We build pallet-handling lines, each for a single customer, and carry pallets between stations on an overhead track. We need a self-propelled monorail pallet carrier with a powered roller deck.

1. About 40 carriers a year, in small lots, for dry indoor halls. Each comes with a 6 m straight station length of track.
2. It carries one pallet of up to 1,200 kg. Pallets are 800 or 1,000 mm by 1,200 mm to EN 13698, or 1,200 mm square, with a 1,200 mm side along the track.
3. Full, it travels at 120 m/min and accelerates at 0.5 m/s².
4. It exchanges pallets with roller conveyors on either side at 12 m/min. Their roller tops are 435 mm above the floor. Free sway at the deck is at most 5 mm either way.
5. Away from a station, both open sides close by themselves, even without power. They hold a full pallet that the deck drives on by mistake.
6. The track continues our circuit's aluminium I-rail: 180 mm high, lower flange 150 mm wide with an 8 mm lip under each edge, upper flange 100 mm, web 10 mm. Its underside is 3,008 mm above the floor. The building's steel is at 3,288 mm, with fixing points every 1,800 mm. Curves go down to 1,500 mm radius.
7. Nine conductors at 14 mm pitch run under the rail. They bring 400 V three-phase, earth and five signal lines. Each carrier may draw 3 kW.
8. With everything fitted, the carrier stays within 1,750 mm wide and 3,200 mm long.
9. Carrier and full pallet together weigh at most 2,000 kg.
10. From full speed it stops within 4 m of detecting a person in its path.
11. The ends of the track hold a full carrier that arrives at 0.5 m/s.

---

**What hangs on the rail**

At the limit of 2,000 kg the rail carries 19.6 kN. Accelerating at 0.5 m/s² takes 2,000 × 0.5 = 1,000 N plus rolling resistance. The deck also pushes sideways when it moves a pallet, 2.6 m below the wheels. That side push and the curves shape the layout more than the weight does.

**Wheels beside the web, on two bogies**

Wheels on top of the rail would be simple, but the rail's top is at 3,188 mm and the steel at 3,288 mm. A 125 mm wheel there would reach 3,313 mm. So the wheels run on the lower flange, 50 mm to each side of the middle.

Two trolleys with four wheels would put 500 kg on each tyre, and a 125 × 40 mm polyurethane band tyre is rated for 400 kg. Four trolleys give eight wheels at 250 kg each. They stand in pairs under two bogie bars, 520 mm apart in a pair, and the cage hangs from the middle of each bar. On a 1,500 mm curve the king pins turn by asin(660/1,500) = 26° and the trolleys by 10°. Each king pin hangs in a spherical plain bearing, so its bogie can rock and all its wheels bear.

The rear top beam is only two stubs, because the drive trolley swings between them. At the front the cheeks pass 12 mm above a full beam.

**Driving two wheels through a curve**

With the wheels 100 mm apart, the outer one runs 1,550/1,450, or 7%, faster in the tightest curve. A solid axle would scrub its tyres, so the gearmotor has a differential and two half shafts. Each drives its wheel 1 to 1 through 22-tooth sprockets. The loop encloses the crosshead, so an endless belt could only be changed by dismantling the trolley. A lube-free 10B chain opens at a link. The motor's bridge slides in slots to tension both chains.

- Force: 10.1 N m × 8.25 × 0.94 / 0.0625 m = 1,250 N. After the 1,000 N, 250 N is left for rolling, or 1.3% of the weight.
- Grip: the drive trolley carries a quarter of the weight, 4.9 kN, so 1,250 N needs a friction of 0.26. With the mass about 2 m below the rail, accelerating takes 1,000 × 2 / 1.32 / 2 = 760 N off this rear trolley, which raises that to 0.30.
- Brake: 10 N m × 8.25 / 0.0625 m = 1,320 N.

**Keeping a hanging deck still**

At its 120 N m peak the deck drive pushes with 120 / 0.0445 = 2.7 kN. About the rail that is 7 kN m, and half a pallet's weight on the outermost roller can add 5.9 × 0.635 = 3.7 kN m. The spherical bearings let the cage swing, and even with rigid joints the wheels, 50 mm off the middle, could resist only 19.6 × 0.05 = 1 kN m before one row lifts. The rail can't steady the deck alone, so a wheel under the cage runs between two floor angles, with 3 mm of play on each side. It takes up to 10.7 / 2.9 = 3.7 kN, close to its tyre's 400 kg.

**The cage**

The frame is welded from steel tube: 70 × 2.5 mm uprights and 3 mm top beams. The parts to watch are the two hanger beams, 120 × 60 × 5 mm in S355. Each carries 9.1 kN at the middle of 1,160 mm, or 2.6 kN m. That is about 140 MPa at the king sleeve's hole if the weld is counted as carrying nothing. The load changes with every pallet, so the sleeve is welded right through the top wall and the toe is ground. That weld's fatigue life must still be worked out before release. Each king pin is clamped in its sleeve by a castle nut with a split pin.

**Nine rollers and their chains**

The deck has nine rollers of 89 × 3 mm tube at ten chain pitches, 158.75 mm. Their tops stand at 320 + 70 + 44.5 = 434.5 mm. At 43 rpm they move a pallet at 12 m/min. The motor drives two neighbouring rollers, and seven chains pass the motion outward. Its rated 75 N m gives 1,690 N, or 14% of a full pallet's weight.

The lane is 1,232 mm wide, with flared edges for a pallet that arrives off the middle. The rear deck rail is open at the top, so each roller swings out by itself. A fence and a guard close round the sprocket hubs.

**Stops that need no power**

An electric stop would need stored energy to close after a power cut. Instead, two weighted levers carry a bar on each open side. A fixed ramp at the station presses a roller down and folds them by 48°, which puts the bar 16 mm below the roller tops. Off the ramp, the weights raise it to 45 mm above them.

A full pallet at 0.2 m/s brings 24 J. I estimate 8 kN on the bar, of which 7 kN can fall on one lever. The levers are S690QL, 20 × 50 mm. At the tapped hole, 115 mm below the bar, the stress is 7,000 × 115 / 2,533 = 318 MPa. S355 yields at about 345 MPa, which would leave only 8%, and a pallet that breaks through falls off the carrier. S690QL gives 690 / 318 = 2.2 against yield, but each lever must be preheated before anything is welded to it. The 40 mm pivots, in S355, see 7,000 × 185 / 6,190 = 209 MPa against about 335.

**Seeing people and the end of the rail**

A safety scanner under the front of the deck watches 4 m ahead. The quick stop at 0.7 m/s² takes 2²/1.4 = 2.9 m from full speed, which leaves 1.1 m for delay and tolerance. A code reader on the drive trolley takes its position from a tape on the rail's web, and the safety relay holds 0.5 m/s near an end. A separate switch drops the brake 150 mm before the buffers. Two 240 J buffers at each end face 0.5 × 2,000 × 0.5² = 250 J.

**Making forty a year**

That number doesn't pay for dies. The rail uses the circuit's existing extrusion. Frames are sawn tube with jig-drilled holes; brackets and deck rails are laser-cut and bent. Cheeks, crossheads and bogie bars are machined from 6061-T6 to save weight. Pins and axles are turned steel, and the long roller axles are cut from ground bar. Gearmotors, bearings, tyres, chains, sensors and switchgear are bought.

**Cables across the swivels**

A collector with two shoes to each conductor rides on the lead trolley, so the earth holds if one shoe lifts. Its cable crosses the hanger beams, runs down a conduit on a rear upright and enters the cabinet from below. Clipped loops of slack lie at the swivels. Trolley units and motors have plugs.

**Assembly and service**

1. Weld and paint the cage, then set its rivet nuts.
2. Build the deck in a jig, slide it in sideways and bolt it down.
3. Fit stops, scanner and floor wheel.
4. Build the bogies and pin them to the cage.
5. Hang the cabinet, fit roof, hoops and mesh, and wire the carrier.
6. With the rail hung and the floor guide anchored, feed the carrier onto the open rail end, then fit the end stops and set the station ramp.

For service, a roller lifts out once the chain guard is off, its chains are opened and its end bolts are undone. The travel brake has a hand release, so a dead carrier can be pushed clear.

**Check against the brief**

1. Volume and track length: met; no piece needs a new die. Paint, zinc and bare machined steel suit dry halls.
2. Pallet and payload: the sizes fit; 1,200 kg is to be proved with an overload test, above all for the roller bearings, whose long axles bend. An 800 mm pallet crosses with its bottom boards parallel to the rollers, and a 100 mm board can dip 11 mm between two. Rollers at 95 mm pitch would cure that but need five more. This stays open: the push out of the dip is to be worked out and a transfer tested, and if either fails, the closer pitch goes in.
3. Speed: 2,530 rpm / 8.25 × π × 0.125 m = 120 m/min at 87 Hz, met. Acceleration: to be tested, since rolling resistance may take more than the 250 N left at rated torque. Above 1.8 m/s it falls short, for the reason in point 7.
4. Transfer: height 434.5 mm and 12 m/min, met. The deck runs both ways, but a station on the aisle side needs a ramp of its own, which the model lacks. Free sway is 2.6 mm from the floor wheel and under 1 mm from the rail's side rollers, met. The conveyor's first roller must clear the station ramp, so the gap at hand-over is to be tested.
5. Open sides: they close by weight, with 2.5 N m against 0.4 N m of friction, met in principle. The 8 kN estimate is to be tested, with the shock that reaches the floor wheel. Passed on whole, it is 8 × 2.5 / 2.9 = 6.9 kN, above the tyre's 3.9 kN, so a stronger wheel is needed unless a sum shows that the cage's mass takes enough of it. The levers bear 2.2 times that estimate before they yield, their pivots only 1.6 times.
6. Track: met, with the circuit's section and hangers every 1,800 mm. Curves: not shown yet. Rocking by 2° takes about 10 of the 12 mm over the front beam, so the cheeks' feet must be shortened if weld tolerance needs more. In the tightest curve the cage swings out by 2° at only 0.7 m/s, so the control needs a speed limit there, which it doesn't have yet.
7. Supply: 400 V, met. The 3 kW limit is met by a setting. At the end of a full acceleration, 1,250 N × 2 m/s = 2.5 kW at the wheels would take about 3.3 kW from the conductors, with the losses of gearbox, motor and inverter. The travel inverter's power limit therefore eases the acceleration near full speed and holds the carrier's draw to 3 kW. From 2 × 3 / 3.3 = 1.8 m/s a full carrier then gains speed at less than 0.5 m/s², down to about 0.44, which the buyer must accept before release.
8. Envelope: 1,566 mm over the ramp rollers and 2,899 mm over the hoops, met.
9. Weight: the pieces add up to about 610 kg, so 1,810 kg full, met by estimate. With its track length the total is about 815 kg, above my budget of 710 kg, which must be revised.
10. Stopping: 2.9 m plus delay, to be tested. The spring brake's 1,320 N is 88% of an empty drive trolley's 1.5 kN share at rest. Braking adds load there, but the tyres may still slide. To stop as short they then need a friction of 610 × 0.7 / 1,500 = 0.28, also to be tested.
11. Ends: missed so far. The buffers take the energy at 0.5 m/s, but the hit also pitches the hanging cage and may bend a king pin for good, so this is to be tested. A bent pin could let the cage drop, so before release longer, softer buffers must bring the hit below what the pins bear without yielding, at the cost of a little travel. Both forces are still to be worked out. The buffers can't stop a carrier at full speed; that rests on the safety relay. The model below still has the 240 J buffers.

design.py (build123d, millimetres) builds the pieces and their assembly, and ends with product, the parts list, where each made piece names the folder of its shop programs. Part 1 of 5:

FILE: design.py
"""Self-propelled monorail pallet carrier with a roller deck, on one length of its rail and floor guide.

x runs across the track toward the stations, y along it (the carrier leads with -y), z up from the floor.
"""

import math
from collections import defaultdict, namedtuple
from functools import cache

from build123d import *


X, Y, Z = Vector(1, 0, 0), Vector(0, 1, 0), Vector(0, 0, 1)
BOTH = (-1, 1)
UP = (Align.CENTER, Align.CENTER, Align.MIN)
PITCH = {3: 0.5, 4: 0.7, 5: 0.8, 6: 1, 8: 1.25, 10: 1.5, 12: 1.75, 16: 2}  # ISO 261, coarse
CLEAR = {3: 3.2, 5: 5.5, 6: 6.6, 8: 9, 10: 11, 12: 13.5}  # ISO 273
SINK = 2.24  # countersink over thread, ISO 10642
VENT = 5  # lets the air out of a tube that is welded shut
CLINCH_HOLE = {3: 4.2, 5: 6.4, 6: 8.7, 8: 10.5}  # for self-clinching nuts and standoffs in sheet
RIVET_HOLE = {6: (9, 11.3), 8: (11, 13.3)}  # for flush blind rivet nuts in tube: hole, countersink

# A drilled hole: mouth, the way out of it, diameter, depth; tapped; blind; countersink.
Bore = namedtuple("Bore", "at out d depth tapped blind sink", defaults=(False, False, 0))


def tapped(at, out, d, depth, blind=False):
    return Bore(at, out, d, depth, True, blind)


def riveted(at, out, d, wall):
    return Bore(at, out, RIVET_HOLE[d][0], wall, sink=RIVET_HOLE[d][1])


def clinched(at, out, d, t):
    """The nut's body stands on the side that out points to."""
    return Bore(at, out, CLINCH_HOLE[d], t)


def in_tube(at, way, across, wall, d, head):
    """A screw's hole in the wall that it clamps, and one for its head and the driver in the wall behind."""
    return [Bore(Vector(at) + out * across / 2, out, size, wall) for out, size in ((way, d), (-way, head))]


def ring_of(pcd, angles):
    return [(pcd / 2 * math.cos(math.radians(a)), pcd / 2 * math.sin(math.radians(a))) for a in angles]


# ---- Track
RAIL_Z, RAIL_FRONT, RAIL_L = 3008, -2500, 6000  # underside, front end, one extruded length
RAIL_H, RAIL_W, RAIL_TOP_W = 180, 150, 100
RAIL_FLANGE, RAIL_WEB, RAIL_TOP, RAIL_HAUNCH, RAIL_LIP = 12, 10, 16, 12, 8  # walls
RAIL_HALF = [(RAIL_W / 2 - RAIL_LIP, 0), (RAIL_W / 2 - RAIL_LIP, -RAIL_LIP), (RAIL_W / 2, -RAIL_LIP), (RAIL_W / 2, RAIL_FLANGE),
             (RAIL_WEB / 2 + RAIL_HAUNCH, RAIL_FLANGE), (RAIL_WEB / 2, RAIL_FLANGE + RAIL_HAUNCH),
             (RAIL_WEB / 2, RAIL_H - RAIL_TOP - RAIL_HAUNCH), (RAIL_WEB / 2 + RAIL_HAUNCH, RAIL_H - RAIL_TOP),
             (RAIL_TOP_W / 2, RAIL_H - RAIL_TOP), (RAIL_TOP_W / 2, RAIL_H)]
RAIL_SECTION = RAIL_HALF + [(-x, z) for x, z in reversed(RAIL_HALF)]
POLES, POLE_PITCH = 9, 14
POLE_X = [(k - POLES // 2) * POLE_PITCH for k in range(POLES)]
SHEATH_W, SHEATH_H, SHEATH_SLOT, SHEATH_DEEP, COPPER_T = 12, 14, 6, 11, 3
CLIP_T, CLIP_L = 5, 30
CLIP_Y = [-2320 + 940 * k for k in range(7)]
COPPER_Z = RAIL_Z - CLIP_T - SHEATH_H + SHEATH_DEEP - COPPER_T  # the face that the shoes run on
TAPE_W, TAPE_T, TAPE_L, TAPE_Z = 70, 0.5, 5600, 3085
HANGER_Y = [-2370 + 1800 * k for k in range(4)]
HANGER_W, HANGER_L, HANGER_T, HANGER_POST, HANGER_POST_L = 100, 166, 12, (80, 80, 6), 76
HANGER_BOLTS = [(a * 33, b * 68) for a in BOTH for b in BOTH]
END_STOP_T, END_STOP_H, END_STOP_LEG, END_STOP_REACH, END_STOP_IN = 6, 80, 115, 135, 120
END_STOP_Z, END_STOP_BOLTS, GUSSET_T, GUSSET_Z, GUSSET_LEG, GUSSET_NOSE = 3085, (40, 80), 5, 31, 103, 12
FEED, END_CAP, RAIL_EARTH_Y = (70, 45), (6, 22), 15  # the conductors' two ends: overhang, height
END_STOP_Y = (RAIL_FRONT + END_STOP_IN, RAIL_FRONT + RAIL_L - END_STOP_IN)
BUFFER_D, BUFFER_H, BUFFER_X = 60, 60, 102
HANGER_HOLES = [Bore((x, y, HANGER_T), Z, CLEAR[10], HANGER_T) for x, y in [*HANGER_BOLTS, (0, 0)]]  # the middle one vents the post

ANGLE, ANGLE_T, CHANNEL_X, CHANNEL_GAP = 70, 5, -620, 131
OUTER_ANGLE_L, INNER_ANGLE_L = 5105, 5560
SLEEPER_W, SLEEPER_T, SLEEPER_L, SHORT_SLEEPER_L, SLEEPER_END = 60, 6, 400, 220, -445
SLEEPER_Y, SHORT_SLEEPER_Y = [-1560 + 490 * k for k in range(11)], -2020
TIE_Y, TIE_L = (-650, -190), 560  # two flats reach from the inner angle to under the rail, where the guide is plumbed


def sleeper_holes(length):
    return [Bore((x, 0, SLEEPER_T / 2), Z, CLEAR[12], SLEEPER_T) for x in (20 - length, -20)]  # for M12 floor anchors


TIE_HOLES = sleeper_holes(TIE_L)[1:]

# ---- Cage
POST, POST_WALL, POST_X, POST_Y = 70, 2.5, 615, 790
CAGE_LOW, CAGE_TOP, CAP_T, CAP = 150, 2850, 3, 68
POST_L = CAGE_TOP - CAGE_LOW
INNER_X, INNER_Y, OUTER_Y = POST_X - POST / 2, POST_Y - POST / 2, POST_Y + POST / 2
BEAM_WALL, GUIDE_WALL = 3, 4
TOP_BEAM_Z, END_BEAM_Z, STUB_L = CAGE_TOP - POST / 2, 2785, 260
KING_Y, HANGER_BEAM = 660, (120, 60, 5)  # width, height, wall
BASE_W, BASE_H, DECK_Z = 60, 120, 320
BAR, BAR_WALL, BAR_Z, CABINET_BOLT_X = 40, 2, (820, 1830), 350
HOOP_R, HOOP_T, HOOP_H, HOOP_Z, HOOP_KNEE, HOOP_LEG_X, HOOP_STRAIGHT = 585, 5, 60, 2795, 12, 340, 25
HOOP_BOLT_X = (370, 520)
ROOF_Z, ROOF_W, ROOF_L, ROOF_T, ROOF_LIP = 2725, 1150, 1460, 2, 30
TAB_T, TAB_W, TAB_X, TAB_FOOT, TAB_Y, ROOF_SCREW_X = 4, 40, 600, 65, 520, 555
MESH_TUBE, MESH_WALL, MESH_Z, MESH_HALF = 20, 1.5, 1608, 960
MESH_WIRE, MESH_PITCH, MESH_UPRIGHTS, MESH_W = 3, (54, 32), 22, 1216
MESH_SCREW_Z = (-880, 80, 880)
REFLECTOR, REFLECTOR_Z, REFLECTOR_X, REFLECTOR_SCREW = (45, 60, 7), 530, 675, 15
REFLECTOR_ARM = (490, 700, 30, 4)  # its knee, its outer end, height, thickness
REFLECTOR_TAB, REFLECTOR_ALONG, REFLECTOR_TURN = 65, 38, 36  # the inner end is bent square to the slanting beam
TAB_WAY = Vector(-1, 0, 0).rotate(Axis.Y, -REFLECTOR_TURN)
TAB_FACE = Y.cross(TAB_WAY)
ARM_KNEE = Vector(REFLECTOR_ARM[0] - POST_X, 0, REFLECTOR_ARM[3] / 2)
TAB_SPOT = ARM_KNEE + TAB_WAY * REFLECTOR_ALONG + TAB_FACE * (REFLECTOR_ARM[3] / 2)
CONDUIT_D, CONDUIT_WALL, CONDUIT_SHIFT, CONDUITS = 32, 1.5, 30, ((760, 1490), (1640, 2660))
CONDUIT_CLIP_Z, P_CLIP_T, P_CLIP_W = [810 + 210 * k for k in range(9)], 1.2, 15
BASE_CONDUIT_L, BASE_CLIP_Y = 1120, 450  # along the inner side of each base beam
POWER_CABLE, READER_CABLE, CABLE_CLIP_X, CABLE_SHIFT = 13, 7, 430, 16  # clips hold the fixed end of each loop of slack
SENSOR_CABLE, SENSOR_CLIP = 6, (-615, 290)
CAGE_EARTH_Z, DECK_EARTH = 500, (-400, 30)
DECK_BOLT_Y = 640
ROOF_HOLE, DECK_BOLT_HOLE = 12, 13  # wide, to take up what welding leaves
CAM_Y, CAM_Z, CAM_L, CAM_H, CAM_CROWN, CAM_TOE, CAM_T, CAM_SCREW, CAM_SCREW_SEAT = 500, 235, 440, 82, 80, 6, 40, 30, 22
STOP_Y, STOP_Z, PIVOT_D, PIVOT_HOLE = (-345, 170), 270, 40, 40.5  # the pallet stops' pivots pass through the base beams
CAM_LOW, CAM_ROUND, CAM_WASHER = -45, 60, (12, 6.4, 1.6)  # its lower edge from the screws; the crown's corners; ISO 7089 M6
CAM_HOLES, CAM_COUNTERBORE = [Bore((a * CAM_SCREW, 0, CAM_T), Z, CLEAR[6], CAM_T) for a in BOTH], 14
GUIDE_POST, GUIDE_POST_Y, GUIDE_FOOT_Z, GUIDE_FOOT_T, GUIDE_WHEEL_Y, GUIDE_WHEEL_Z = 50, -70, 87, 10, -135, 55
GUIDE_POST_L = DECK_Z - BASE_H - GUIDE_FOOT_Z - GUIDE_FOOT_T
FRONT_POST_HOLES = [riveted((0, POST / 2, MESH_Z + z - CAGE_LOW), Y, 6, POST_WALL) for z in MESH_SCREW_Z]
REAR_POST_HOLES = ([riveted((0, -POST / 2, MESH_Z + z - CAGE_LOW), -Y, 6, POST_WALL) for z in MESH_SCREW_Z]
                   + [riveted((a * REFLECTOR_SCREW, -POST / 2, REFLECTOR_Z - CAGE_LOW), -Y, 6, POST_WALL) for a in BOTH]
                   + [riveted((0, POST / 2, z - CAGE_LOW), Y, 6, POST_WALL) for z in (CAGE_EARTH_Z, *CONDUIT_CLIP_Z)])
TOP_BEAM_HOLES = [Bore((0, 0, -POST / 2), -Z, VENT, BEAM_WALL)]
FRONT_BEAM_HOLES = [riveted((a * x, -POST / 2, 0), -Y, 8, BEAM_WALL) for a in BOTH for x in HOOP_BOLT_X]
STUB_HOLES = ([riveted((x - INNER_X + STUB_L / 2, POST / 2, 0), Y, 8, BEAM_WALL) for x in HOOP_BOLT_X]
              + [riveted((CABLE_CLIP_X - INNER_X + STUB_L / 2, 0, b * POST / 2), Z * b, 6, BEAM_WALL) for b in BOTH])
BASE_Z = DECK_Z - BASE_H / 2
BASE_HOLES = ([hole for b in BOTH for hole in in_tube((0, b * DECK_BOLT_Y, 0), Z, BASE_H, BEAM_WALL, DECK_BOLT_HOLE, 24)]
              + [Bore((-BASE_W / 2, y, STOP_Z - BASE_Z), -X, PIVOT_D, BASE_W) for y in STOP_Y]
              + [riveted((-BASE_W / 2, CAM_Y + b * CAM_SCREW, CAM_Z - BASE_Z), -X, 6, BEAM_WALL) for b in BOTH]
              + [riveted((-BASE_W / 2, SENSOR_CLIP[0], SENSOR_CLIP[1] - BASE_Z), -X, 6, BEAM_WALL)]
              + [riveted((BASE_W / 2, b * BASE_CLIP_Y, 0), X, 6, BEAM_WALL) for b in BOTH])
BAR_HOLES = [hole for a in BOTH for hole in in_tube((a * CABINET_BOLT_X, 0, 0), Y, BAR, BAR_WALL, CLEAR[6], 18)]
GUIDE_POST_HOLES = [Bore((GUIDE_POST / 2, 0, 0), X, VENT, GUIDE_WALL)]
HOOP_HOLES = [Bore((a * x, -HOOP_T, END_BEAM_Z - HOOP_Z), -Y, CLEAR[8], HOOP_T) for a in BOTH for x in HOOP_BOLT_X]
STILE_HOLES = [hole for z in MESH_SCREW_Z for hole in in_tube((0, 0, z), -Y, MESH_TUBE, MESH_WALL, CLEAR[6], 12)]
MESH_RAIL_HOLES = [Bore((0, 0, -MESH_TUBE / 2), -Z, VENT, MESH_WALL)]

# ---- Wheels; z runs along the axle from the tread's middle toward the cheek
WHEEL_D, WHEEL_W, HUB_D, WHEEL_X, BAND_T = 125, 40, 105, 50, 2
HUB_SHOULDER, HUB_FACE, BAND_PRESS = 108, WHEEL_W / 2 + 2, 0.08  # the band is pressed on against a shoulder
TREAD_GIVE = 0.5  # the tyre flattens by so much under the carrier
WHEEL_Z = RAIL_Z + RAIL_FLANGE + WHEEL_D / 2 - TREAD_GIVE
WHEEL_BEARING = (25, 52, 20.6)  # 3205
HUB_THROAT, HUB_GROOVE, AXLE_GROOVE = 44, (55, 2.15), (23.9, 1.3)  # grooves to DIN 472 and DIN 471
AXLE_TIP, AXLE_NECK, AXLE_FLANGE, AXLE_FLANGE_T, AXLE_FILLET = -15, 32, 96, 12, 4
AXLE_SCREWS = ring_of(76, (30, 150, 270))
SPROCKET_SCREWS = ring_of(66, (45, 135, 225, 315))
HUB_HOLES = [tapped((x, y, HUB_FACE), Z, 6, 17, True) for x, y in SPROCKET_SCREWS]
EDGE = 0.5  # lead-in chamfers
SEAT_GRIP, RUN_PLAY = 0.01, 0.05  # a shaft over its bearing's bore; under a bush's or a pilot's
RING_GRIP = 0.02  # N7: the seat of an outer ring that turns under its load
HUB_GRIP = 0.04  # P7, for a bearing with C3 play: the aluminium hub still grips it 60 K over the room
GUIDE_AXLE_TOP = GUIDE_FOOT_Z - GUIDE_WHEEL_Z
GUIDE_AXLE_FLATS = (27, 9)  # for a spanner: across, length
GUIDE_AXLE_HOLES = [tapped((0, 0, GUIDE_AXLE_TOP), Z, 12, 24, True)]

# ---- Trolleys and bogies
TROLLEY_OFF = 260
CHEEK_X, CHEEK_T, CHEEK_W, CHEEK_STEM, CHEEK_TOP, CHEEK_SHOULDER, CHEEK_WAIST = 124, 30, 230, 110, 55, -90, -120
CHEEK_CORNER, CHEEK_EYE, CHEEK_FOOT = 12, 16, 45  # in a curve the foot passes 12 over the front beam
CROSSHEAD_Z, DRIVE_CHEEK_LOW = 2877, 2660
CROSSHEAD_DROP = CROSSHEAD_Z - WHEEL_Z
CROSSHEAD_D, CROSSHEAD_FLAT, CROSSHEAD_FLAT_L, PILOT_D, PILOT_L = 76, 30, 100, 25, 10
CROSSHEAD_SCREWS = ring_of(54, (30, 150, 270))
AXLE_ROOT = CHEEK_X - WHEEL_X
AXLE_HOLES = [tapped((x, y, AXLE_ROOT + AXLE_FLANGE_T), Z, 10, AXLE_FLANGE_T) for x, y in AXLE_SCREWS]
BLOCK_W, BLOCK_DEEP, BLOCK_H, BLOCK_SCREW_SEAT, BLOCK_COUNTERBORE = 40, 45, 104, 35, 15
BLOCK_Y, BLOCK_LOW, BLOCK_SCREW_Z = (CHEEK_W - BLOCK_W) / 2, CHEEK_TOP - BLOCK_H, (0, 36)
SIDE_ROLLER_D, SIDE_ROLLER_W, SIDE_ROLLER_NECK, SIDE_ROLLER_PLAY = 44, 18, 14, 0.7  # the play covers the extrusion's width and the tightest curve
SIDE_ROLLER_X = RAIL_W / 2 + SIDE_ROLLER_PLAY + SIDE_ROLLER_D / 2
ROLLER_FLANGE, ROLLER_FLANGE_T, FLANGED_W = 56, 4, 25  # on the idle trolleys a flange runs 2 under the rail's lip and keeps them down
FLANGE_Y = BLOCK_LOW - SIDE_ROLLER_NECK - FLANGED_W + ROLLER_FLANGE_T / 2
FLANGE_RELIEF = (26, 20, 3)  # in the cheek: width, run, depth
BLOCK_HOLES = [tapped((0, BLOCK_LOW, SIDE_ROLLER_X - CHEEK_X), -Y, 12, 19, True)]
CHEEK_SINKS = [Bore((x, y, CHEEK_T), Z, CLEAR[10], CHEEK_T, sink=SINK * 10) for x, y in AXLE_SCREWS + [(x, y + CROSSHEAD_DROP) for x, y in CROSSHEAD_SCREWS]]
CHEEK_TAPS = [tapped((a * BLOCK_Y, y, 0), -Z, 8, 17, True) for a in BOTH for y in BLOCK_SCREW_Z]
READER_SCREW_Z, READER_DEEP = (-15, 15), 45
READER_TAPS = [tapped((CHEEK_W / 2 * a, y, CHEEK_T / 2), X * a, 5, 12, True) for a in BOTH for y in READER_SCREW_Z]  # on both edges, so that one cheek serves both sides
SWIVEL_D, SWIVEL_BUSH, THRUST = 30, (30, 38, 20, 46, 4), (30, 47, 11)  # bush: bore, outside, length, flange, its thickness; 51106
# The sintered bushes are sold oversize for an H7 bore; they are drawn as pressed in
PLAIN_BUSH_L = 30  # under each trolley pin's flanged bush: the pair takes the moment of the drive's pull
SWIVEL_GROOVE, SWIVEL_PLAY, PIN_PRESS = (28.6, 1.6), 1.2, 0.04  # the end play covers the thickness of rolled plate
PIN_HEAD, PIN_HEAD_T = 40, 5
# Each king pin hangs in a spherical plain bearing GAC 35 F, so that its bogie rocks by 2 degrees and all eight wheels bear
KING_BEARING, KING_BALL, KING_GAP = (35, 62, 18), (56, 20), 2  # the ball's diameter and the height of its centre
BOGIE_W, BOGIE_H, BOGIE_BOSS, BOGIE_BLEND, BOGIE_THROAT = 80, 50, 104, 30, 42
BOGIE_RECESS = (KING_BEARING[1] - RING_GRIP, KING_BEARING[2])
BOGIE_Z = CROSSHEAD_Z + CROSSHEAD_FLAT + THRUST[2]
PIN_GROOVE_Z = 2 * CROSSHEAD_FLAT + THRUST[2] + BOGIE_H + SWIVEL_BUSH[4] + SWIVEL_PLAY  # from under its head
PIN_L = PIN_GROOVE_Z + 4.8
COLLECTOR_BOLT_X, COLLECTOR_PLATE, COLLECTOR_Y, COLLECTOR_SCREW_X = 37, (96, 30, -130, 5), -88, 30  # plate: width, rear, front, thickness
CROSSHEAD_END_HOLES = [tapped((a * CHEEK_X, y, z), X * a, 10, 22, True) for a in BOTH for y, z in CROSSHEAD_SCREWS]
CROSSHEAD_FOOT_HOLES = [tapped((a * COLLECTOR_BOLT_X, 0, -CROSSHEAD_FLAT), -Z, 8, 17, True) for a in BOTH]
SLEEVE_D, SLEEVE_BORE, SLEEVE_FLANGE, SLEEVE_FLANGE_T = 50, 25, 70, 8
SLEEVE_Z = TOP_BEAM_Z - HANGER_BEAM[1] / 2 - SLEEVE_FLANGE_T
SLEEVE_L = BOGIE_Z - KING_GAP - SLEEVE_Z
KING_HEAD_Z = BOGIE_Z + BOGIE_H
# The pin is of quenched and tempered bar. Its castle nut is tightened to 200 N m and on until a slot meets one of the two cross holes
KING_HEAD, KING_HEAD_T, KING_FLATS, KING_THREAD, KING_THREAD_L, KING_WASHER_T = 50, 10, 41, 20, 36, 3
KING_SHOULDER, KING_NECK = SLEEVE_Z + SLEEVE_L - KING_HEAD_Z, SLEEVE_Z + 3 - KING_HEAD_Z  # from under its head
KING_PITCH, KING_RELIEF = 1.5, (17.7, 6)  # ISO 261, fine; the relief's diameter to DIN 76
CASTLE_NUT, SPLIT_PIN_HOLE = (30, 16, 28, 22, 4.5), 4  # DIN 935 M20: across flats, up to the slots, crown, height, slot
SPLIT_PIN_Z = SLEEVE_Z - KING_WASHER_T - (CASTLE_NUT[1] + CASTLE_NUT[3]) / 2
KING_HOLES = [Bore(out * (KING_THREAD / 2) + Z * (SPLIT_PIN_Z - KING_HEAD_Z), out, SPLIT_PIN_HOLE, KING_THREAD) for out in (X, Y)]
SLEEVE_BEVEL = 4  # the sleeve is welded right through the beam's top wall, and that weld's toe is ground smooth
HANGER_BEAM_HOLES = [Bore((0, 0, HANGER_BEAM[1] / 2), Z, SLEEVE_D, HANGER_BEAM[1], sink=SLEEVE_D + 2 * SLEEVE_BEVEL),
                     riveted((CABLE_CLIP_X, 0, HANGER_BEAM[1] / 2), Z, 6, HANGER_BEAM[2])]

# ---- Ends of travel: a safety switch on the drive trolley sees a steel flag 150 before the buffers, whatever the code reader says
TRAIN_HALF = KING_Y + TROLLEY_OFF + CHEEK_W / 2
TRAVEL = (END_STOP_Y[0] + BUFFER_H + TRAIN_HALF, END_STOP_Y[1] - BUFFER_H - TRAIN_HALF)
LIMIT_W, LIMIT_GAP, LIMIT_LEAD = 40, 12, 150
FLAG_L, FLAG_H, FLAG_T, FLAG_SCREW = 170, 40, 12, 60
FLAG_Y = [end + KING_Y + TROLLEY_OFF - (CHEEK_W + LIMIT_W) / 2 - b * (LIMIT_LEAD - FLAG_L / 2) for b, end in zip(BOTH, TRAVEL)]
FLAG_HOLES = [Bore((b * FLAG_SCREW, 0, FLAG_T / 2), Z, CLEAR[6], FLAG_T, sink=SINK * 6) for b in BOTH]
RAIL_HOLES = ([tapped((0, y - RAIL_FRONT, 0), -Z, 6, 14, True) for y in CLIP_Y] + [tapped((0, RAIL_EARTH_Y, RAIL_H), Z, 6, 14, True)]
              + [tapped((x, y + dy - RAIL_FRONT, RAIL_H), Z, 10, RAIL_TOP) for y in HANGER_Y for x, dy in HANGER_BOLTS]
              + [Bore((RAIL_WEB / 2, y + way * dy - RAIL_FRONT, END_STOP_Z - RAIL_Z), X, CLEAR[12], RAIL_WEB) for way, y in zip(BOTH, END_STOP_Y) for dy in END_STOP_BOLTS]
              + [tapped((RAIL_WEB / 2, y + b * FLAG_SCREW - RAIL_FRONT, WHEEL_Z - RAIL_Z), X, 6, RAIL_WEB) for y in FLAG_Y for b in BOTH])

# ---- Travel drive
# The gearmotor's differential drives each wheel 1 to 1 by a half shaft and a chain, so the tyres roll freely in a curve.
# Each loop runs round the crosshead and the bridge, so it is a chain that opens and not an endless belt. At 2.7 m it is out of reach and has no guard.
CHAIN_PITCH, CHAIN_ROLLER, CHAIN_INNER, CHAIN_OVER, CHAIN_PLATE = 15.875, 10.16, 9.65, 17, 14.7  # ISO 606 10B-1, here and on the deck
SPROCKET_T, TOOTH_TIP = 9, 3.3  # width; height over the pitch circle
TRAVEL_TEETH, TRAVEL_SPAN, TRAVEL_CHAIN_X, TRAVEL_HUB = 22, 22, 97, (45, 26)  # span in pitches; the driving sprocket's hub. The strands pass crosshead and bridge by 10 and 13
OUTPUT_Z, OUTPUT_D, KEY = WHEEL_Z - TRAVEL_SPAN * CHAIN_PITCH, 25, (8, 7, 32, 4)  # key to DIN 6885: width, height, length, depth in the shaft
OUTPUT_END = TRAVEL_CHAIN_X + SPROCKET_T / 2
OUTPUT_SHOULDER = OUTPUT_END - SPROCKET_T - TRAVEL_HUB[1]
OUTPUT_KEY_X = (OUTPUT_END + OUTPUT_SHOULDER) / 2
GEARBOX_W, GEARBOX_L, GEARBOX_TOP, GEARBOX_LOW = 130, 140, 68, -80
MOTOR_D, MOTOR_Y, MOTOR_SEAM, MOTOR_END = 200, 30, -313, -471
RELEASE_Z, RELEASE_REACH = -420, 200  # the brake's hand release, for pushing a dead carrier clear
BRIDGE_W, BRIDGE_T, BRIDGE_BOLT_Y = 70, 25, 22  # four M12 hold six times the brake's pull on the chains
BRIDGE_SLIDE = (-16, 2)  # it takes up two links of each chain
BRIDGE_SCREWS = [(a * 45, b * 20) for a in BOTH for b in BOTH]
BRIDGE_Z = OUTPUT_Z + GEARBOX_TOP + BRIDGE_T / 2
BRIDGE_HOLES = ([Bore((x, y, BRIDGE_T / 2), Z, CLEAR[10], BRIDGE_T, sink=SINK * 10) for x, y in BRIDGE_SCREWS]
                + [tapped((a * CHEEK_X, b * BRIDGE_BOLT_Y, 0), X * a, 12, 24, True) for a in BOTH for b in BOTH])
CHEEK_WINDOW, CHEEK_WINDOW_Z = (90, 30), 2740

# ---- Deck; z from the top of the base beams
DECK_TEETH, SPROCKET_HUB, CHAIN_ROWS = 14, 53, (686, 708)
LOOP_SPAN, DRIVE_SPAN = 10, 12  # in pitches
ROLLERS, ROLLER_PITCH, ROLLER_D, ROLLER_WALL, ROLLER_Z = 9, LOOP_SPAN * CHAIN_PITCH, 89, 3, 70
ROLLER_X = [(k - ROLLERS // 2) * ROLLER_PITCH for k in range(ROLLERS)]
DECK_L, DECK_T, DECK_FRONT, DECK_REAR = 1380, 4, -670, 742  # outer faces of the webs
FRONT_RAIL_H, FRONT_RAIL_W = 108, 55
REAR_RAIL_H, REAR_RAIL_FOOT, REAR_RAIL_TAB = 123, 132, 74  # open at the top, so that each roller lifts out by itself
ROLLER_SWING = 5  # its rear end is lifted by so many degrees, and its front end is drawn from under the lip
TUBE_FRONT, TUBE_REAR = -605, 655
CUP_END, HEAD_END = DECK_FRONT + DECK_T + 6, DECK_REAR - DECK_T - 14  # the bearings stand close to the webs; at the rear a spanner fits between
ROLLER_BEARING, CUP_LIP, CUP_NECK, CUP_THROAT, CUP_SPIGOT_L = (20, 47, 14), 3, 56, 41, 12  # 6204
CUP_SHOULDER = TUBE_FRONT - CUP_END
CUP_L = CUP_SHOULDER + CUP_SPIGOT_L
CUP_SEAT = ROLLER_BEARING[1] - RING_GRIP
CUP_SPIGOT = ROLLER_D - 2 * ROLLER_WALL - 0.3
ROLLER_AXLE_L = DECK_REAR - DECK_FRONT - 2 * DECK_T
ROLLER_AXLE_Y, ROLLER_FLATS = (DECK_FRONT + DECK_REAR) / 2, (17, 9)  # the flats hold it while its bolts are turned
ROLLER_GROOVE, ROLLER_PLAY = (19, 1.3), 1  # DIN 471; the play covers the length of the welded tube
ROLLER_GROOVE_Y = (CUP_END - ROLLER_PLAY - ROLLER_GROOVE[1], HEAD_END + ROLLER_PLAY)
ROLLER_AXLE_HOLES = [tapped((0, 0, b * ROLLER_AXLE_L / 2), Z * b, 10, 24, True) for b in BOTH]
DECK_MOTOR_X = ROLLER_PITCH / 2  # it drives the two rollers above it
DECK_MOTOR_Z = ROLLER_Z - math.sqrt((DRIVE_SPAN * CHAIN_PITCH) ** 2 - DECK_MOTOR_X ** 2)
DECK_MOTOR_FACE, DECK_MOTOR_SCREWS, DECK_SHAFT_END = 664, ring_of(130, (45, 135, 225, 315)), 728
MOTOR_PLATE_T, MOTOR_PLATE_W, MOTOR_PLATE_LOW, MOTOR_PLATE_FOOT, MOTOR_PLATE_BOLT, MOTOR_SLIDE = 6, 270, -195, 600, (100, 628), 6
MOTOR_GUSSET = (36, 64, -130)  # folded back to bear under the rail's web: where its ear begins and ends, its lower end
CHAIN_WINDOW = (220, 50, 697)  # length, width, middle
# A fence on the rear rail and the guard's skirt close round each sprocket's hub, with 3.5 of gap
GUARD_T, GUARD_Z, GUARD_BACK, GUARD_SKIRT_Y, GUARD_SKIRT_Z, GUARD_NOTCH = 2, 122, 27, 664, 60, 60
GUARD_HALF, FENCE_Y = DECK_L / 2 - 10, DECK_REAR - REAR_RAIL_TAB
GUARD_SCREWS = [(k * ROLLER_PITCH, 106) for k in (-3.5, -1.5, 1.5, 3.5)]
GUARD_HOLES = [clinched((x, DECK_REAR - DECK_T - GUARD_T, z), -Y, 6, GUARD_T) for x, z in GUARD_SCREWS]
DRIVE_GUARD_T, DRIVE_GUARD_W, DRIVE_GUARD_LOW, DRIVE_GUARD_TOP, DRIVE_GUARD_DEEP, DRIVE_GUARD_SCREW = 1.5, 290, -165, 45, 70, (40, 30)
LANE_Y, LANE_Z, LANE_TUBE, LANE_HALF, LANE_FLARE, LANE_FLARE_L, LANE_KNEE = -600, 165, (20, 30, 2), 560, 10, 150, 100  # the tube's depth and wall
LANE_BRACKET_T, LANE_BRACKET_W, LANE_BOLT_Z, LANE_ROLLERS = 8, 70, 30, (2, 6)
STAY_W, STAY_T, STAY_GAP = 60, 4, 3  # a flat behind each flare bears on the upright while a pallet is steered in
STRIP_T, STRIP_Y, STRIP_W = 5, 642, 42  # the lane's rear edge, on the guard; both flares steer in a pallet that is 40 off the middle
SCANNER_T, SCANNER_PLATE_W, SCANNER_FACE, SCANNER_LOW, SCANNER_BOLT_X, SCANNER_GUSSET = 3, 280, -605, -245, 100, (220, 40, -45, -115)
SCANNER_W, SCANNER_H, SCANNER_DEEP, SCANNER_Z = 155, 190, 160, -160
SCANNER_SCREWS = [(a * 55, b * 35) for a in BOTH for b in BOTH]
CELL_X, CELL_Y, CELL_Z, CELL_ROD_L, CELL = (555, 672), -645, 200, 225, (25, 60, 85)
LENS_Z, CELL_NOSE, CELL_PLUG = (56, 74), 20, -30  # from its post; the lenses stand behind the pallet guide
CELL_FOOT_D, CELL_FOOT_H, CELL_DIP = 20, 6, 2  # a tilting foot: the beam slants down through the deck boards of an EN 13698 pallet
CELL_TILT = Location((0, 0, CELL_FOOT_H), (-CELL_DIP, 0, 0))
DUCT_D, DUCT_X, DUCT_Z, DUCT_CLIP_X, DUCT_SHIFT = 20, (-240, 140), 20, (-185, 70), 22
FRONT_RAIL_HOLES = ([clinched((ROLLER_X[k], DECK_FRONT + DECK_T, LANE_BOLT_Z), Y, 8, DECK_T) for k in LANE_ROLLERS]
                    + [clinched((a * x, -DECK_BOLT_Y, DECK_T), Z, 8, DECK_T) for a in BOTH for x in (SCANNER_BOLT_X, POST_X)]
                    + [clinched((x, DECK_FRONT + DECK_T, DUCT_Z + DUCT_SHIFT), Y, 6, DECK_T) for x in DUCT_CLIP_X])
DRIVE_GUARD_SCREWS = [(DECK_MOTOR_X + a * DRIVE_GUARD_SCREW[0], DRIVE_GUARD_SCREW[1]) for a in BOTH]
REAR_RAIL_HOLES = ([clinched((x, DECK_REAR - DECK_T, z), -Y, 6, DECK_T) for x, z in (*DRIVE_GUARD_SCREWS, DECK_EARTH)]
                   + [clinched((a * POST_X, DECK_BOLT_Y, DECK_T), Z, 8, DECK_T) for a in BOTH])

# ---- Pallet stops: two weighted levers carry a bar; the stops are sized for a full one
# The station's ramp, outboard of the weights, presses the crank's roller down and folds them
STOP_FOLD, STOP_OVER = 48, 4  # on the ramp; on from there to the peg
STOP_PLATE_T, STOP_PLATE_Y, STOP_PLATE_Z, STOP_LEDGE = 4, (-560, 215), (180, DECK_Z), 46
STOP_FACE = POST_X + BASE_W / 2 + STOP_PLATE_T
LEVER_T, LEVER_OUT, LEVER_ARM, LEVER_W, LEVER_BOSS, LEVER_ROOT = 20, 721, 185, 50, 90, 6
WEIGHT_AT, WEIGHT_D, WEIGHT_L, WEIGHT_ARM_W, LEVER_END_D = (-170, -25), 80, 35, 60, 95  # they hold the bar up with 9 N m, and raise it from the ramp with 2.5 against 0.4 of friction
CRANK_L, CRANK_ANGLE, CRANK_W, CRANK_BOSS, SECOND_ROLLER = 120, 40, 44, (30, 28), 70
CRANK_AT = ring_of(2 * CRANK_L, [CRANK_ANGLE])[0]
STOP_HUB_D, STOP_HUB_L, STOP_HUB_PLAY, STOP_BUSH = 60, 62, 0.3, (40, 46, 25, 52, 3)  # on two flanged bushes
PIVOT_COLLAR, PIVOT_COLLAR_L, PIVOT_SPIGOT_L = 51, 10, STOP_PLATE_T + BASE_W + 4
PIVOT_L = PIVOT_COLLAR_L + STOP_HUB_L + 2 * (STOP_BUSH[4] + STOP_HUB_PLAY)
PIVOT_HOLES = [tapped((0, 0, PIVOT_L), Z, 8, 16, True)]
STOP_CAP_D, STOP_CAP_T = 50, 8
PEG_D, PEG_ALONG = 20, 80
PEG_L = LEVER_OUT - STOP_FACE
PEG_AT = Vector(PEG_ALONG, -(CRANK_W + PEG_D) / 2).rotate(Axis.Z, CRANK_ANGLE - STOP_FOLD - STOP_OVER)
REST_W, REST_T, REST_L = 60, 8, 105
REST_Z = STOP_Z + WEIGHT_AT[1] - LEVER_END_D / 2  # its top
STOP_SENSOR_X, STOP_SENSOR_L, STOP_SENSOR_GAP, SENSOR_NUT = 740, 50, 2.5, (17, 4)  # it sees the master lever's weight when the bar is up
STOP_SENSOR_Z = STOP_Z + WEIGHT_AT[1] - WEIGHT_D / 2 - STOP_SENSOR_GAP
REST_HOLES = [Bore((0, REST_T / 2, STOP_SENSOR_X - STOP_FACE), Y, 12.5, REST_T)]
STOP_BAR_H, STOP_BAR_T, STOP_BAR_OVER, SHOULDER = 50, 15, 30, (10, 25)
STOP_SPAN = STOP_Y[1] - STOP_Y[0]
EYE_WASHER = (25, 10.5, 4)  # DIN 7349 M10, under the shoulder screw's head
LEVER_HOLES = [Bore((0, LEVER_ARM, 0), -Z, SHOULDER[0] + 0.2, LEVER_T)]  # the eye's play covers the welded pivots' lean
MASTER_HOLES = LEVER_HOLES + [tapped((0, SECOND_ROLLER, 0), -Z, 12, LEVER_T)]
CRANK_BOSS_HOLES = [tapped((0, 0, CRANK_BOSS[1]), Z, 12, CRANK_BOSS[1])]
STOP_BAR_HOLES = [tapped((a * STOP_SPAN / 2, 0, STOP_BAR_T / 2), Z, 8, STOP_BAR_T) for a in BOTH]
STOP_CAP_HOLES = [Bore((0, 0, STOP_CAP_T), Z, CLEAR[8], STOP_CAP_T, sink=SINK * 8)]

# ---- The station's ramp, on two posts of its own; stations are passed at 0.5 m/s at most
RAMP_L, RAMP_H, RAMP_T, RAMP_GAP = 1000, 110, 30, 6
RAMP_POST_Y, RAMP_BOLT_Z, RAMP_BOLT_SEAT, RAMP_COUNTERBORE = 280, 30, 18, 30
RAMP_ROLLER = ring_of(2 * CRANK_L, [CRANK_ANGLE - STOP_FOLD])[0]
RAMP_AT = Vector(LEVER_OUT + WEIGHT_L + RAMP_GAP + RAMP_T, -STOP_Y[0] - RAMP_ROLLER[0], STOP_Z + RAMP_ROLLER[1] + (SIDE_ROLLER_D + RAMP_H) / 2)  # the middle of its back
RAMP_RUN = (45, 495)  # the travel over which its slope lets the stop rise
RAMP_HOLES = [Bore((b * RAMP_POST_Y, -RAMP_BOLT_Z, RAMP_T), Z, CLEAR[12], RAMP_T) for b in BOTH]
RAMP_POST_L, RAMP_FOOT, RAMP_FOOT_T, RAMP_ANCHOR = 380, 130, 5, 45
RAMP_POST_HOLES = in_tube((0, 0, RAMP_AT.Z + RAMP_BOLT_Z - RAMP_FOOT_T), -X, BAR, BAR_WALL, CLEAR[12], 26)

# ---- Plugs: thread, body, length from the socket's end
PLUGS = {"Power plug": (23, 27, 52), "Sensor plug": (12, 15, 30)}
SOCKET_L, PLUG_GRIP = 16, 10

# ---- Cabinet; from the middle of its back wall's lower edge
# It is sealed: about 150 W leave through 2.8 m2 of wall, 10 K over the room.
CABINET_AT = Vector(0, POST_Y + BAR / 2, 790)
CABINET_W, CABINET_H, CABINET_DEEP, CABINET_T, CABINET_LIP = 800, 1070, 300, 2, 30
COVER_LIP, COVER_GAP, GASKET = 18, 3, (30, 6, 4)
COVER_SPACER_D = 12  # lies in the gasket at each screw and sets its squeeze
COVER_SCREWS = [(a * 383, z) for a in BOTH for z in (100, 390, 680, 970)]
SHELL_EARTH, COVER_EARTH = (330, 55), (300, 135)  # clinch studs
PANEL_W, PANEL_H, PANEL_T, PANEL_Z, PANEL_Y = 680, 860, 3, 535, 16
PANEL_SCREWS = [(a * 320, PANEL_Z + b * 410) for a in BOTH for b in BOTH]
PANEL_HOLE, PANEL_SPACER_D, PANEL_STUD_L = 7, 18, 30
GLAND_HOLE, GLAND_Y, GLAND_X = 20.5, 50, [-265 + 48 * k for k in range(11)]
SIDE_GLAND_Z, SWITCH_HOLE, SWITCH_Y = (750, 795), 22.5, 230
MAIN_SWITCH_Z, STOP_BUTTON_Z, RESET_Z, LAMP_Z = 420, 600, 730, 950
CONTROLS = [("Main switch knob", "Main switch contacts", MAIN_SWITCH_Z), ("Emergency stop button", "Emergency stop contacts", STOP_BUTTON_Z),
            ("Reset button", "Reset contacts", RESET_Z), ("Warning lamp", "Warning lamp terminals", LAMP_Z)]
WALL_UNITS = {"Travel inverter": (-230, 780, 105, 260, 150), "Deck inverter": (-95, 780, 75, 200, 145), "Braking resistor": (30, 780, 60, 220, 30)}  # x, z, width, height, depth
UNIT_EAR = 10
DIN_Z, DIN_L, DIN_SCREW_X = (500, 230), 600, (-285, 285)
BOARD_AT, BOARD, BOARD_SCREW, BOARD_STAND = (210, 780), (160, 100, 1.6), (75, 45), 12
BOARD_HOLES = [(a * BOARD_SCREW[0], b * BOARD_SCREW[1]) for a in (-1, 0, 1) for b in BOTH]
BOARD_PORTS = {"supply": (-62, -1), "inputs": (-30, -1), "travel brake": (20, -1), "deck brake": (40, -1), "reader": (18, 1), "inverters": (40, 1)}  # terminals: x, edge
UNIT_SCREWS = {name: [(x, z + b * (h / 2 + UNIT_EAR)) for b in BOTH] for name, (x, z, w, h, deep) in WALL_UNITS.items()}
DIN_SCREWS = [(x, z) for z in DIN_Z for x in DIN_SCREW_X]
PANEL_HOLES = [clinched((x, 0, z), -Y, 5, PANEL_T) for x, z in sum(UNIT_SCREWS.values(), DIN_SCREWS)]


# ======== Features that many pieces share

def seat(at, out=Z, along=None):
    """The place whose z points along out and whose x lies along along."""
    return Plane(origin=at, z_dir=out, x_dir=along).location


def block(x0, x1, y0, y1, z0, z1, mode=Mode.ADD):
    with Locations(((x0 + x1) / 2, (y0 + y1) / 2, (z0 + z1) / 2)):
        Box(abs(x1 - x0), abs(y1 - y0), abs(z1 - z0), mode=mode)


def peg(at, out, d, length, mode=Mode.ADD):
    with Locations(seat(at, out)):
        Cylinder(d / 2, length, align=UP, mode=mode)


def pierce(points, out, d, depth):
    """Plain holes whose mouths face out."""
    with Locations(*[seat(at, -out) for at in points]):
        Cylinder(d / 2, depth, align=UP, mode=Mode.SUBTRACT)


def drilled_depth(hole):
    """How deep the drill's full diameter goes: past a blind thread by three pitches."""
    return hole.depth + (3 * PITCH[hole.d] if hole.tapped and hole.blind else 0)


def drill(holes):
    for hole in holes:
        core, deep = (hole.d - PITCH[hole.d] if hole.tapped else hole.d) / 2, drilled_depth(hole)
        rim = [(hole.sink / 2, 0), (hole.d / 2, (hole.sink - hole.d) / 2)] if hole.sink else [(hole.d / 2, 0)]
        wall = [(hole.d / 2, hole.depth)] + ([(core, hole.depth), (core, deep)] if deep > hole.depth else [])
        with Locations(seat(hole.at, -hole.out)):
            add(revolved([(0, 0), *rim, *wall, (0, deep + 0.6 * core * hole.blind)]), mode=Mode.SUBTRACT)


def lead_in(points, out, d):
    """Chamfers the mouths of bores."""
    with Locations(*[seat(at, -out) for at in points]):
        Cone(d / 2 + EDGE, d / 2 - EDGE, 2 * EDGE, align=UP, mode=Mode.SUBTRACT)


def revolved(profile):
    """The body of revolution about z of the points (radius, z)."""
    with BuildPart(mode=Mode.PRIVATE) as body:
        with BuildSketch(Plane.XZ):
            Polygon(*profile, align=None)
        revolve(axis=Axis.Z)
    return body.part


def folded(plane, points, t, radius=None):
    """The section of a sheet of thickness t whose middle runs through the points, bent to an inside radius."""
    line, radius = [Vector(*p) for p in points], radius or t
    ways = [(b - a).normalized() for a, b in zip(line, line[1:])]
    normals = [Z.cross(way) for way in ways]
    mitres = [normals[0], *((a + b) / (1 + a.dot(b)) for a, b in zip(normals, normals[1:])), normals[-1]]
    left, right = ([p + m * (side * t / 2) for p, m in zip(line, mitres)] for side in (1, -1))
    with BuildSketch(plane, mode=Mode.PRIVATE) as section:
        Polygon(*right, *reversed(left), align=None)
        for k in range(1, len(line) - 1):
            inner, outer = (left[k], right[k]) if ways[k - 1].cross(ways[k]).Z > 0 else (right[k], left[k])
            fillet(section.vertices().sort_by_distance(inner)[0], radius)
            fillet(section.vertices().sort_by_distance(outer)[0], radius + t)
    return section.sketch


def box_tube(plane, w, h, wall, length, holes=(), both=True):
    """Hollow section to EN 10219, along the plane's normal."""
    with BuildPart() as tube:
        with BuildSketch(plane):
            RectangleRounded(w, h, 2 * wall)
            RectangleRounded(w - 2 * wall, h - 2 * wall, wall, mode=Mode.SUBTRACT)
        extrude(amount=length / 2 if both else length, both=both)
        drill(holes)
    return tube.part


def flats(across, z0, z1):
    """For a spanner, on the two sides that face x."""
    for a in BOTH:
        block(a * across / 2, a * across, -across, across, z0, z1, Mode.SUBTRACT)


def round_tube(d, wall, length):
    with BuildPart() as tube:
        with BuildSketch():
            Circle(d / 2)
            Circle(d / 2 - wall, mode=Mode.SUBTRACT)
        extrude(amount=length)
    return tube.part


def turned(profile, holes=()):
    with BuildPart() as piece:
        with BuildSketch(Plane.XZ):
            Polygon(*profile, align=None)
        revolve(axis=Axis.Z)
        drill(holes)
    return piece.part


# ======== Track

@cache
def make_rail():
    with BuildPart() as rail:
        with BuildSketch(Plane.XZ):
            Polygon(*RAIL_SECTION, align=None)
        extrude(amount=RAIL_L, dir=Y)
        drill(RAIL_HOLES)
    return rail.part


@cache
def make_hanger_plate():
    with BuildPart() as plate:
        with BuildSketch():
            RectangleRounded(HANGER_W, HANGER_L, 10)
        extrude(amount=HANGER_T)
        drill(HANGER_HOLES)
    return plate.part


@cache
def make_hanger_post():
    return box_tube(Plane.XY, *HANGER_POST, HANGER_POST_L, both=False)


@cache
def make_end_stop():
    t, web = END_STOP_T, RAIL_WEB / 2
    with BuildPart() as stop:
        extrude(folded(Plane.XY, [(web + t / 2, END_STOP_LEG), (web + t / 2, t / 2), (END_STOP_REACH, t / 2)], t, 8), END_STOP_H / 2, both=True)
        pierce([(web, y, 0) for y in END_STOP_BOLTS], -X, CLEAR[12], t)
        pierce([(BUFFER_X, 0, 0)], -Y, CLEAR[8], t)
    return stop.part


@cache
def make_end_stop_gusset():
    with BuildPart() as gusset:
        with BuildSketch():
            Polygon((GUSSET_NOSE, 0), (GUSSET_LEG, 0), (GUSSET_LEG, GUSSET_NOSE), (GUSSET_NOSE, GUSSET_LEG), (0, GUSSET_LEG), (0, GUSSET_NOSE), align=None)
        extrude(amount=GUSSET_T / 2, both=True)
    return gusset.part


@cache
def make_limit_flag():
    with BuildPart() as flag:
        Box(FLAG_L, FLAG_H, FLAG_T)
        drill(FLAG_HOLES)
    return flag.part


def floor_angle(length):
    with BuildPart() as angle:
        with BuildSketch(Plane.YZ):
            Polygon((0, 0), (ANGLE, 0), (ANGLE, ANGLE_T), (ANGLE_T, ANGLE_T), (ANGLE_T, ANGLE), (0, ANGLE), align=None)
        extrude(amount=length)
    return angle.part


@cache
def make_outer_floor_angle():
    return floor_angle(OUTER_ANGLE_L)


@cache
def make_inner_floor_angle():
    return floor_angle(INNER_ANGLE_L)


def sleeper(length, holes):
    with BuildPart() as flat:
        Box(length, SLEEPER_W, SLEEPER_T, align=(Align.MAX, Align.CENTER, Align.CENTER))
        drill(holes)
    return flat.part


@cache
def make_sleeper():
    return sleeper(SLEEPER_L, sleeper_holes(SLEEPER_L))


@cache
def make_short_sleeper():
    return sleeper(SHORT_SLEEPER_L, sleeper_holes(SHORT_SLEEPER_L))


@cache
def make_floor_tie():
    return sleeper(TIE_L, TIE_HOLES)


def cam(length, low, high, t, holes, counterbore, under_head):
    """A crown between two slopes, toward y."""
    with BuildPart() as plate:
        with BuildSketch() as outline:
            Polygon((-length / 2, low), (length / 2, low), (length / 2, low + CAM_TOE), (CAM_CROWN / 2, low + high),
                    (-CAM_CROWN / 2, low + high), (-length / 2, low + CAM_TOE), align=None)
            fillet(outline.vertices().group_by(Axis.Y)[-1], CAM_ROUND)
        extrude(amount=t)
        with Locations(*[hole.at for hole in holes]):
            CounterBoreHole(holes[0].d / 2, counterbore / 2, t - under_head)
    return plate.part


@cache
def make_station_ramp():
    return cam(RAMP_L, -RAMP_H / 2, RAMP_H, RAMP_T, RAMP_HOLES, RAMP_COUNTERBORE, RAMP_BOLT_SEAT)


@cache
def make_ramp_post():
    return box_tube(Plane.XY, BAR, BAR, BAR_WALL, RAMP_POST_L, RAMP_POST_HOLES, both=False)


@cache
def make_ramp_foot():
    with BuildPart() as foot:
        with BuildSketch():
            RectangleRounded(RAMP_FOOT, RAMP_FOOT, 10)
            Circle(CLEAR[12] / 2, mode=Mode.SUBTRACT)  # drains the post
            with GridLocations(2 * RAMP_ANCHOR, 2 * RAMP_ANCHOR, 2, 2):
                Circle(CLEAR[12] / 2, mode=Mode.SUBTRACT)
        extrude(amount=RAMP_FOOT_T)
    return foot.part


# ======== Cage

@cache
def make_front_upright():
    return box_tube(Plane.XY, POST, POST, POST_WALL, POST_L, FRONT_POST_HOLES, both=False)


@cache
def make_rear_upright():
    return box_tube(Plane.XY, POST, POST, POST_WALL, POST_L, REAR_POST_HOLES, both=False)


@cache
def make_tube_cap():
    with BuildPart() as cap:
        with BuildSketch():
            RectangleRounded(CAP, CAP, 5)
        extrude(amount=CAP_T)
    return cap.part


@cache
def make_top_beam():
    return box_tube(Plane.ZX, POST, POST, BEAM_WALL, 2 * INNER_Y, TOP_BEAM_HOLES)


@cache
def make_front_beam():
    return box_tube(Plane.YZ, POST, POST, BEAM_WALL, 2 * INNER_X, FRONT_BEAM_HOLES)


@cache
def make_hoop_stub():
    # The rear beam is two stubs, since the drive swings between them in a curve
    return box_tube(Plane.YZ, POST, POST, BEAM_WALL, STUB_L, STUB_HOLES)


@cache
def make_hanger_beam():
    return box_tube(Plane.YZ, *HANGER_BEAM, 2 * INNER_X, HANGER_BEAM_HOLES)


@cache
def make_base_beam():
    return box_tube(Plane.ZX, BASE_H, BASE_W, BEAM_WALL, 2 * INNER_Y, BASE_HOLES)

@cache
def make_cabinet_bar():
    return box_tube(Plane.YZ, BAR, BAR, BAR_WALL, 2 * INNER_X, BAR_HOLES)


@cache
def make_guide_post():
    return box_tube(Plane.XY, GUIDE_POST, GUIDE_POST, GUIDE_WALL, GUIDE_POST_L, GUIDE_POST_HOLES)


@cache
def make_guide_foot():
    reach = GUIDE_POST_Y - GUIDE_WHEEL_Y + GUIDE_POST / 2 + 8
    with BuildPart() as foot:
        with BuildSketch():
            with Locations((-POST_X - CHANNEL_X, (reach - 35) / 2)):
                RectangleRounded(GUIDE_POST + 20, reach + 35, 8)
            Circle(CLEAR[12] / 2, mode=Mode.SUBTRACT)
        extrude(amount=GUIDE_FOOT_T)
    return foot.part


SLEEVE_OUTSIDE = [(SLEEVE_D / 2 - 0.1 - EDGE, SLEEVE_L), (SLEEVE_D / 2 - 0.1, SLEEVE_L - EDGE), (SLEEVE_D / 2 - 0.1, SLEEVE_FLANGE_T),
                  (SLEEVE_FLANGE / 2, SLEEVE_FLANGE_T), (SLEEVE_FLANGE / 2, 0)]


@cache
def make_king_sleeve():
    return turned([(SLEEVE_BORE / 2, SLEEVE_L), *SLEEVE_OUTSIDE, (SLEEVE_BORE / 2, 0)])


@cache
def make_roof_tab():
    t, top = TAB_T, CAGE_TOP - POST - ROOF_Z - ROOF_T
    with BuildPart() as tab:
        extrude(folded(Plane.XZ, [(-TAB_FOOT, t / 2), (0, t / 2), (0, top)], t), TAB_W / 2, both=True)
        pierce([(ROOF_SCREW_X - TAB_X, 0, 0)], -Z, CLEAR[8], t)
    return tab.part


@cache
def make_roof():
    t, end = ROOF_T, (ROOF_L - ROOF_T) / 2
    with BuildPart() as roof:
        extrude(folded(Plane.YZ, [(-end, ROOF_LIP), (-end, t / 2), (end, t / 2), (end, ROOF_LIP)], t), ROOF_W / 2, both=True)
        pierce([(a * ROOF_SCREW_X, b * TAB_Y, 0) for a in BOTH for b in BOTH], -Z, ROOF_HOLE, t)
    return roof.part


@cache
def make_hoop():
    r, back = HOOP_R - HOOP_T / 2, -HOOP_T / 2
    spring = back - HOOP_KNEE - HOOP_STRAIGHT
    with BuildPart() as hoop:
        with BuildLine() as path:
            for a in BOTH:
                FilletPolyline((a * HOOP_LEG_X, back), (a * r, back), (a * r, spring), radius=HOOP_KNEE)
            ThreePointArc((-r, spring), (0, spring - r), (r, spring))
        with BuildSketch(Plane.YZ.offset(-HOOP_LEG_X)):
            with Locations((back, 0)):
                Rectangle(HOOP_T, HOOP_H)
        sweep(path=path.wire())
        drill(HOOP_HOLES)
    return hoop.part


@cache
def make_mesh_stile():
    return box_tube(Plane.XY, MESH_TUBE, MESH_TUBE, MESH_WALL, 2 * MESH_HALF + MESH_TUBE, STILE_HOLES)


@cache
def make_mesh_rail():
    return box_tube(Plane.YZ, MESH_TUBE, MESH_TUBE, MESH_WALL, 2 * POST_X - MESH_TUBE, MESH_RAIL_HOLES)


@cache
def make_reflector_arm():
    knee, outer, h, t = REFLECTOR_ARM
    tip, pad = ARM_KNEE + TAB_WAY * REFLECTOR_TAB, REFLECTOR[1]
    with BuildPart() as arm:
        extrude(folded(Plane.XZ, [(tip.X, tip.Z), (ARM_KNEE.X, ARM_KNEE.Z), (outer - POST_X, t / 2)], t), pad / 2, both=True)
        for b in BOTH:
            block(ARM_KNEE.X + 20, POST / 2, b * h / 2, b * pad, 0, t, Mode.SUBTRACT)  # leaves a pad for each reflector
        pierce([(a * REFLECTOR_SCREW, 0, t) for a in BOTH], Z, CLEAR[6], t)
    return arm.part


@cache
def make_lower_conduit():
    return round_tube(CONDUIT_D, CONDUIT_WALL, CONDUITS[0][1] - CONDUITS[0][0])


@cache
def make_upper_conduit():
    return round_tube(CONDUIT_D, CONDUIT_WALL, CONDUITS[1][1] - CONDUITS[1][0])


@cache
def make_base_conduit():
    return round_tube(CONDUIT_D, CONDUIT_WALL, BASE_CONDUIT_L)


@cache
def make_deck_conduit():
    return round_tube(DUCT_D, CONDUIT_WALL, DUCT_X[1] - DUCT_X[0])


@cache
def make_station_cam():
    return cam(CAM_L, CAM_LOW, CAM_H, CAM_T, CAM_HOLES, CAM_COUNTERBORE, CAM_SCREW_SEAT)


# ======== Wheels, trolleys and bogies

HUB_FLOOR, HUB_R = WHEEL_BEARING[2] / 2, (HUB_D + BAND_PRESS) / 2
HUB_OUTSIDE = [(HUB_R - 1, -WHEEL_W / 2), (HUB_R, 2 - WHEEL_W / 2), (HUB_R, WHEEL_W / 2), (HUB_SHOULDER / 2, WHEEL_W / 2), (HUB_SHOULDER / 2, HUB_FACE)]
HUB_SEAT_R = (WHEEL_BEARING[1] - HUB_GRIP) / 2
HUB_INSIDE = [(HUB_SEAT_R + EDGE, -WHEEL_W / 2), (HUB_SEAT_R, EDGE - WHEEL_W / 2), (HUB_SEAT_R, HUB_FLOOR), (HUB_THROAT / 2, HUB_FLOOR), (HUB_THROAT / 2, HUB_FACE)]
JOURNAL_R = (WHEEL_BEARING[0] + SEAT_GRIP) / 2
JOURNAL = [(JOURNAL_R - EDGE, AXLE_TIP), (JOURNAL_R, AXLE_TIP + EDGE), (JOURNAL_R, HUB_FLOOR), (AXLE_NECK / 2, HUB_FLOOR)]
AXLE_OUTSIDE = [*JOURNAL, (AXLE_NECK / 2, AXLE_ROOT), (AXLE_FLANGE / 2 - RUN_PLAY, AXLE_ROOT),
                (AXLE_FLANGE / 2 - RUN_PLAY, AXLE_ROOT + AXLE_FLANGE_T - EDGE), (AXLE_FLANGE / 2 - RUN_PLAY - EDGE, AXLE_ROOT + AXLE_FLANGE_T)]
GUIDE_AXLE_OUTSIDE = [*JOURNAL, (AXLE_NECK / 2, GUIDE_AXLE_TOP)]


def groove(floor, beyond, z, width):
    """A circlip's groove from z up, between two diameters."""
    add(revolved([(floor / 2, z), (beyond / 2, z), (beyond / 2, z + width), (floor / 2, z + width)]), mode=Mode.SUBTRACT)


@cache
def make_wheel_hub():
    with BuildPart() as hub:
        add(revolved([*HUB_OUTSIDE, *reversed(HUB_INSIDE)]))
        groove(HUB_GROOVE[0], HUB_THROAT, -HUB_FLOOR - HUB_GROOVE[1], HUB_GROOVE[1])
        drill(HUB_HOLES)
    return hub.part


@cache
def make_wheel_axle():
    with BuildPart() as axle:
        add(revolved([(0, AXLE_TIP), *AXLE_OUTSIDE, (0, AXLE_ROOT + AXLE_FLANGE_T)]))
        fillet(axle.edges().filter_by(GeomType.CIRCLE).filter_by_position(Axis.Z, AXLE_ROOT, AXLE_ROOT).sort_by(SortBy.RADIUS)[0], AXLE_FILLET)
        groove(AXLE_GROOVE[0], AXLE_NECK, -HUB_FLOOR - AXLE_GROOVE[1], AXLE_GROOVE[1])
        drill(AXLE_HOLES)
    return axle.part


@cache
def make_guide_axle():
    with BuildPart() as axle:
        add(revolved([(0, AXLE_TIP), *GUIDE_AXLE_OUTSIDE, (0, GUIDE_AXLE_TOP)]))
        groove(AXLE_GROOVE[0], AXLE_NECK, -HUB_FLOOR - AXLE_GROOVE[1], AXLE_GROOVE[1])
        flats(GUIDE_AXLE_FLATS[0], GUIDE_AXLE_TOP - GUIDE_AXLE_FLATS[1], GUIDE_AXLE_TOP)
        drill(GUIDE_AXLE_HOLES)
    return axle.part
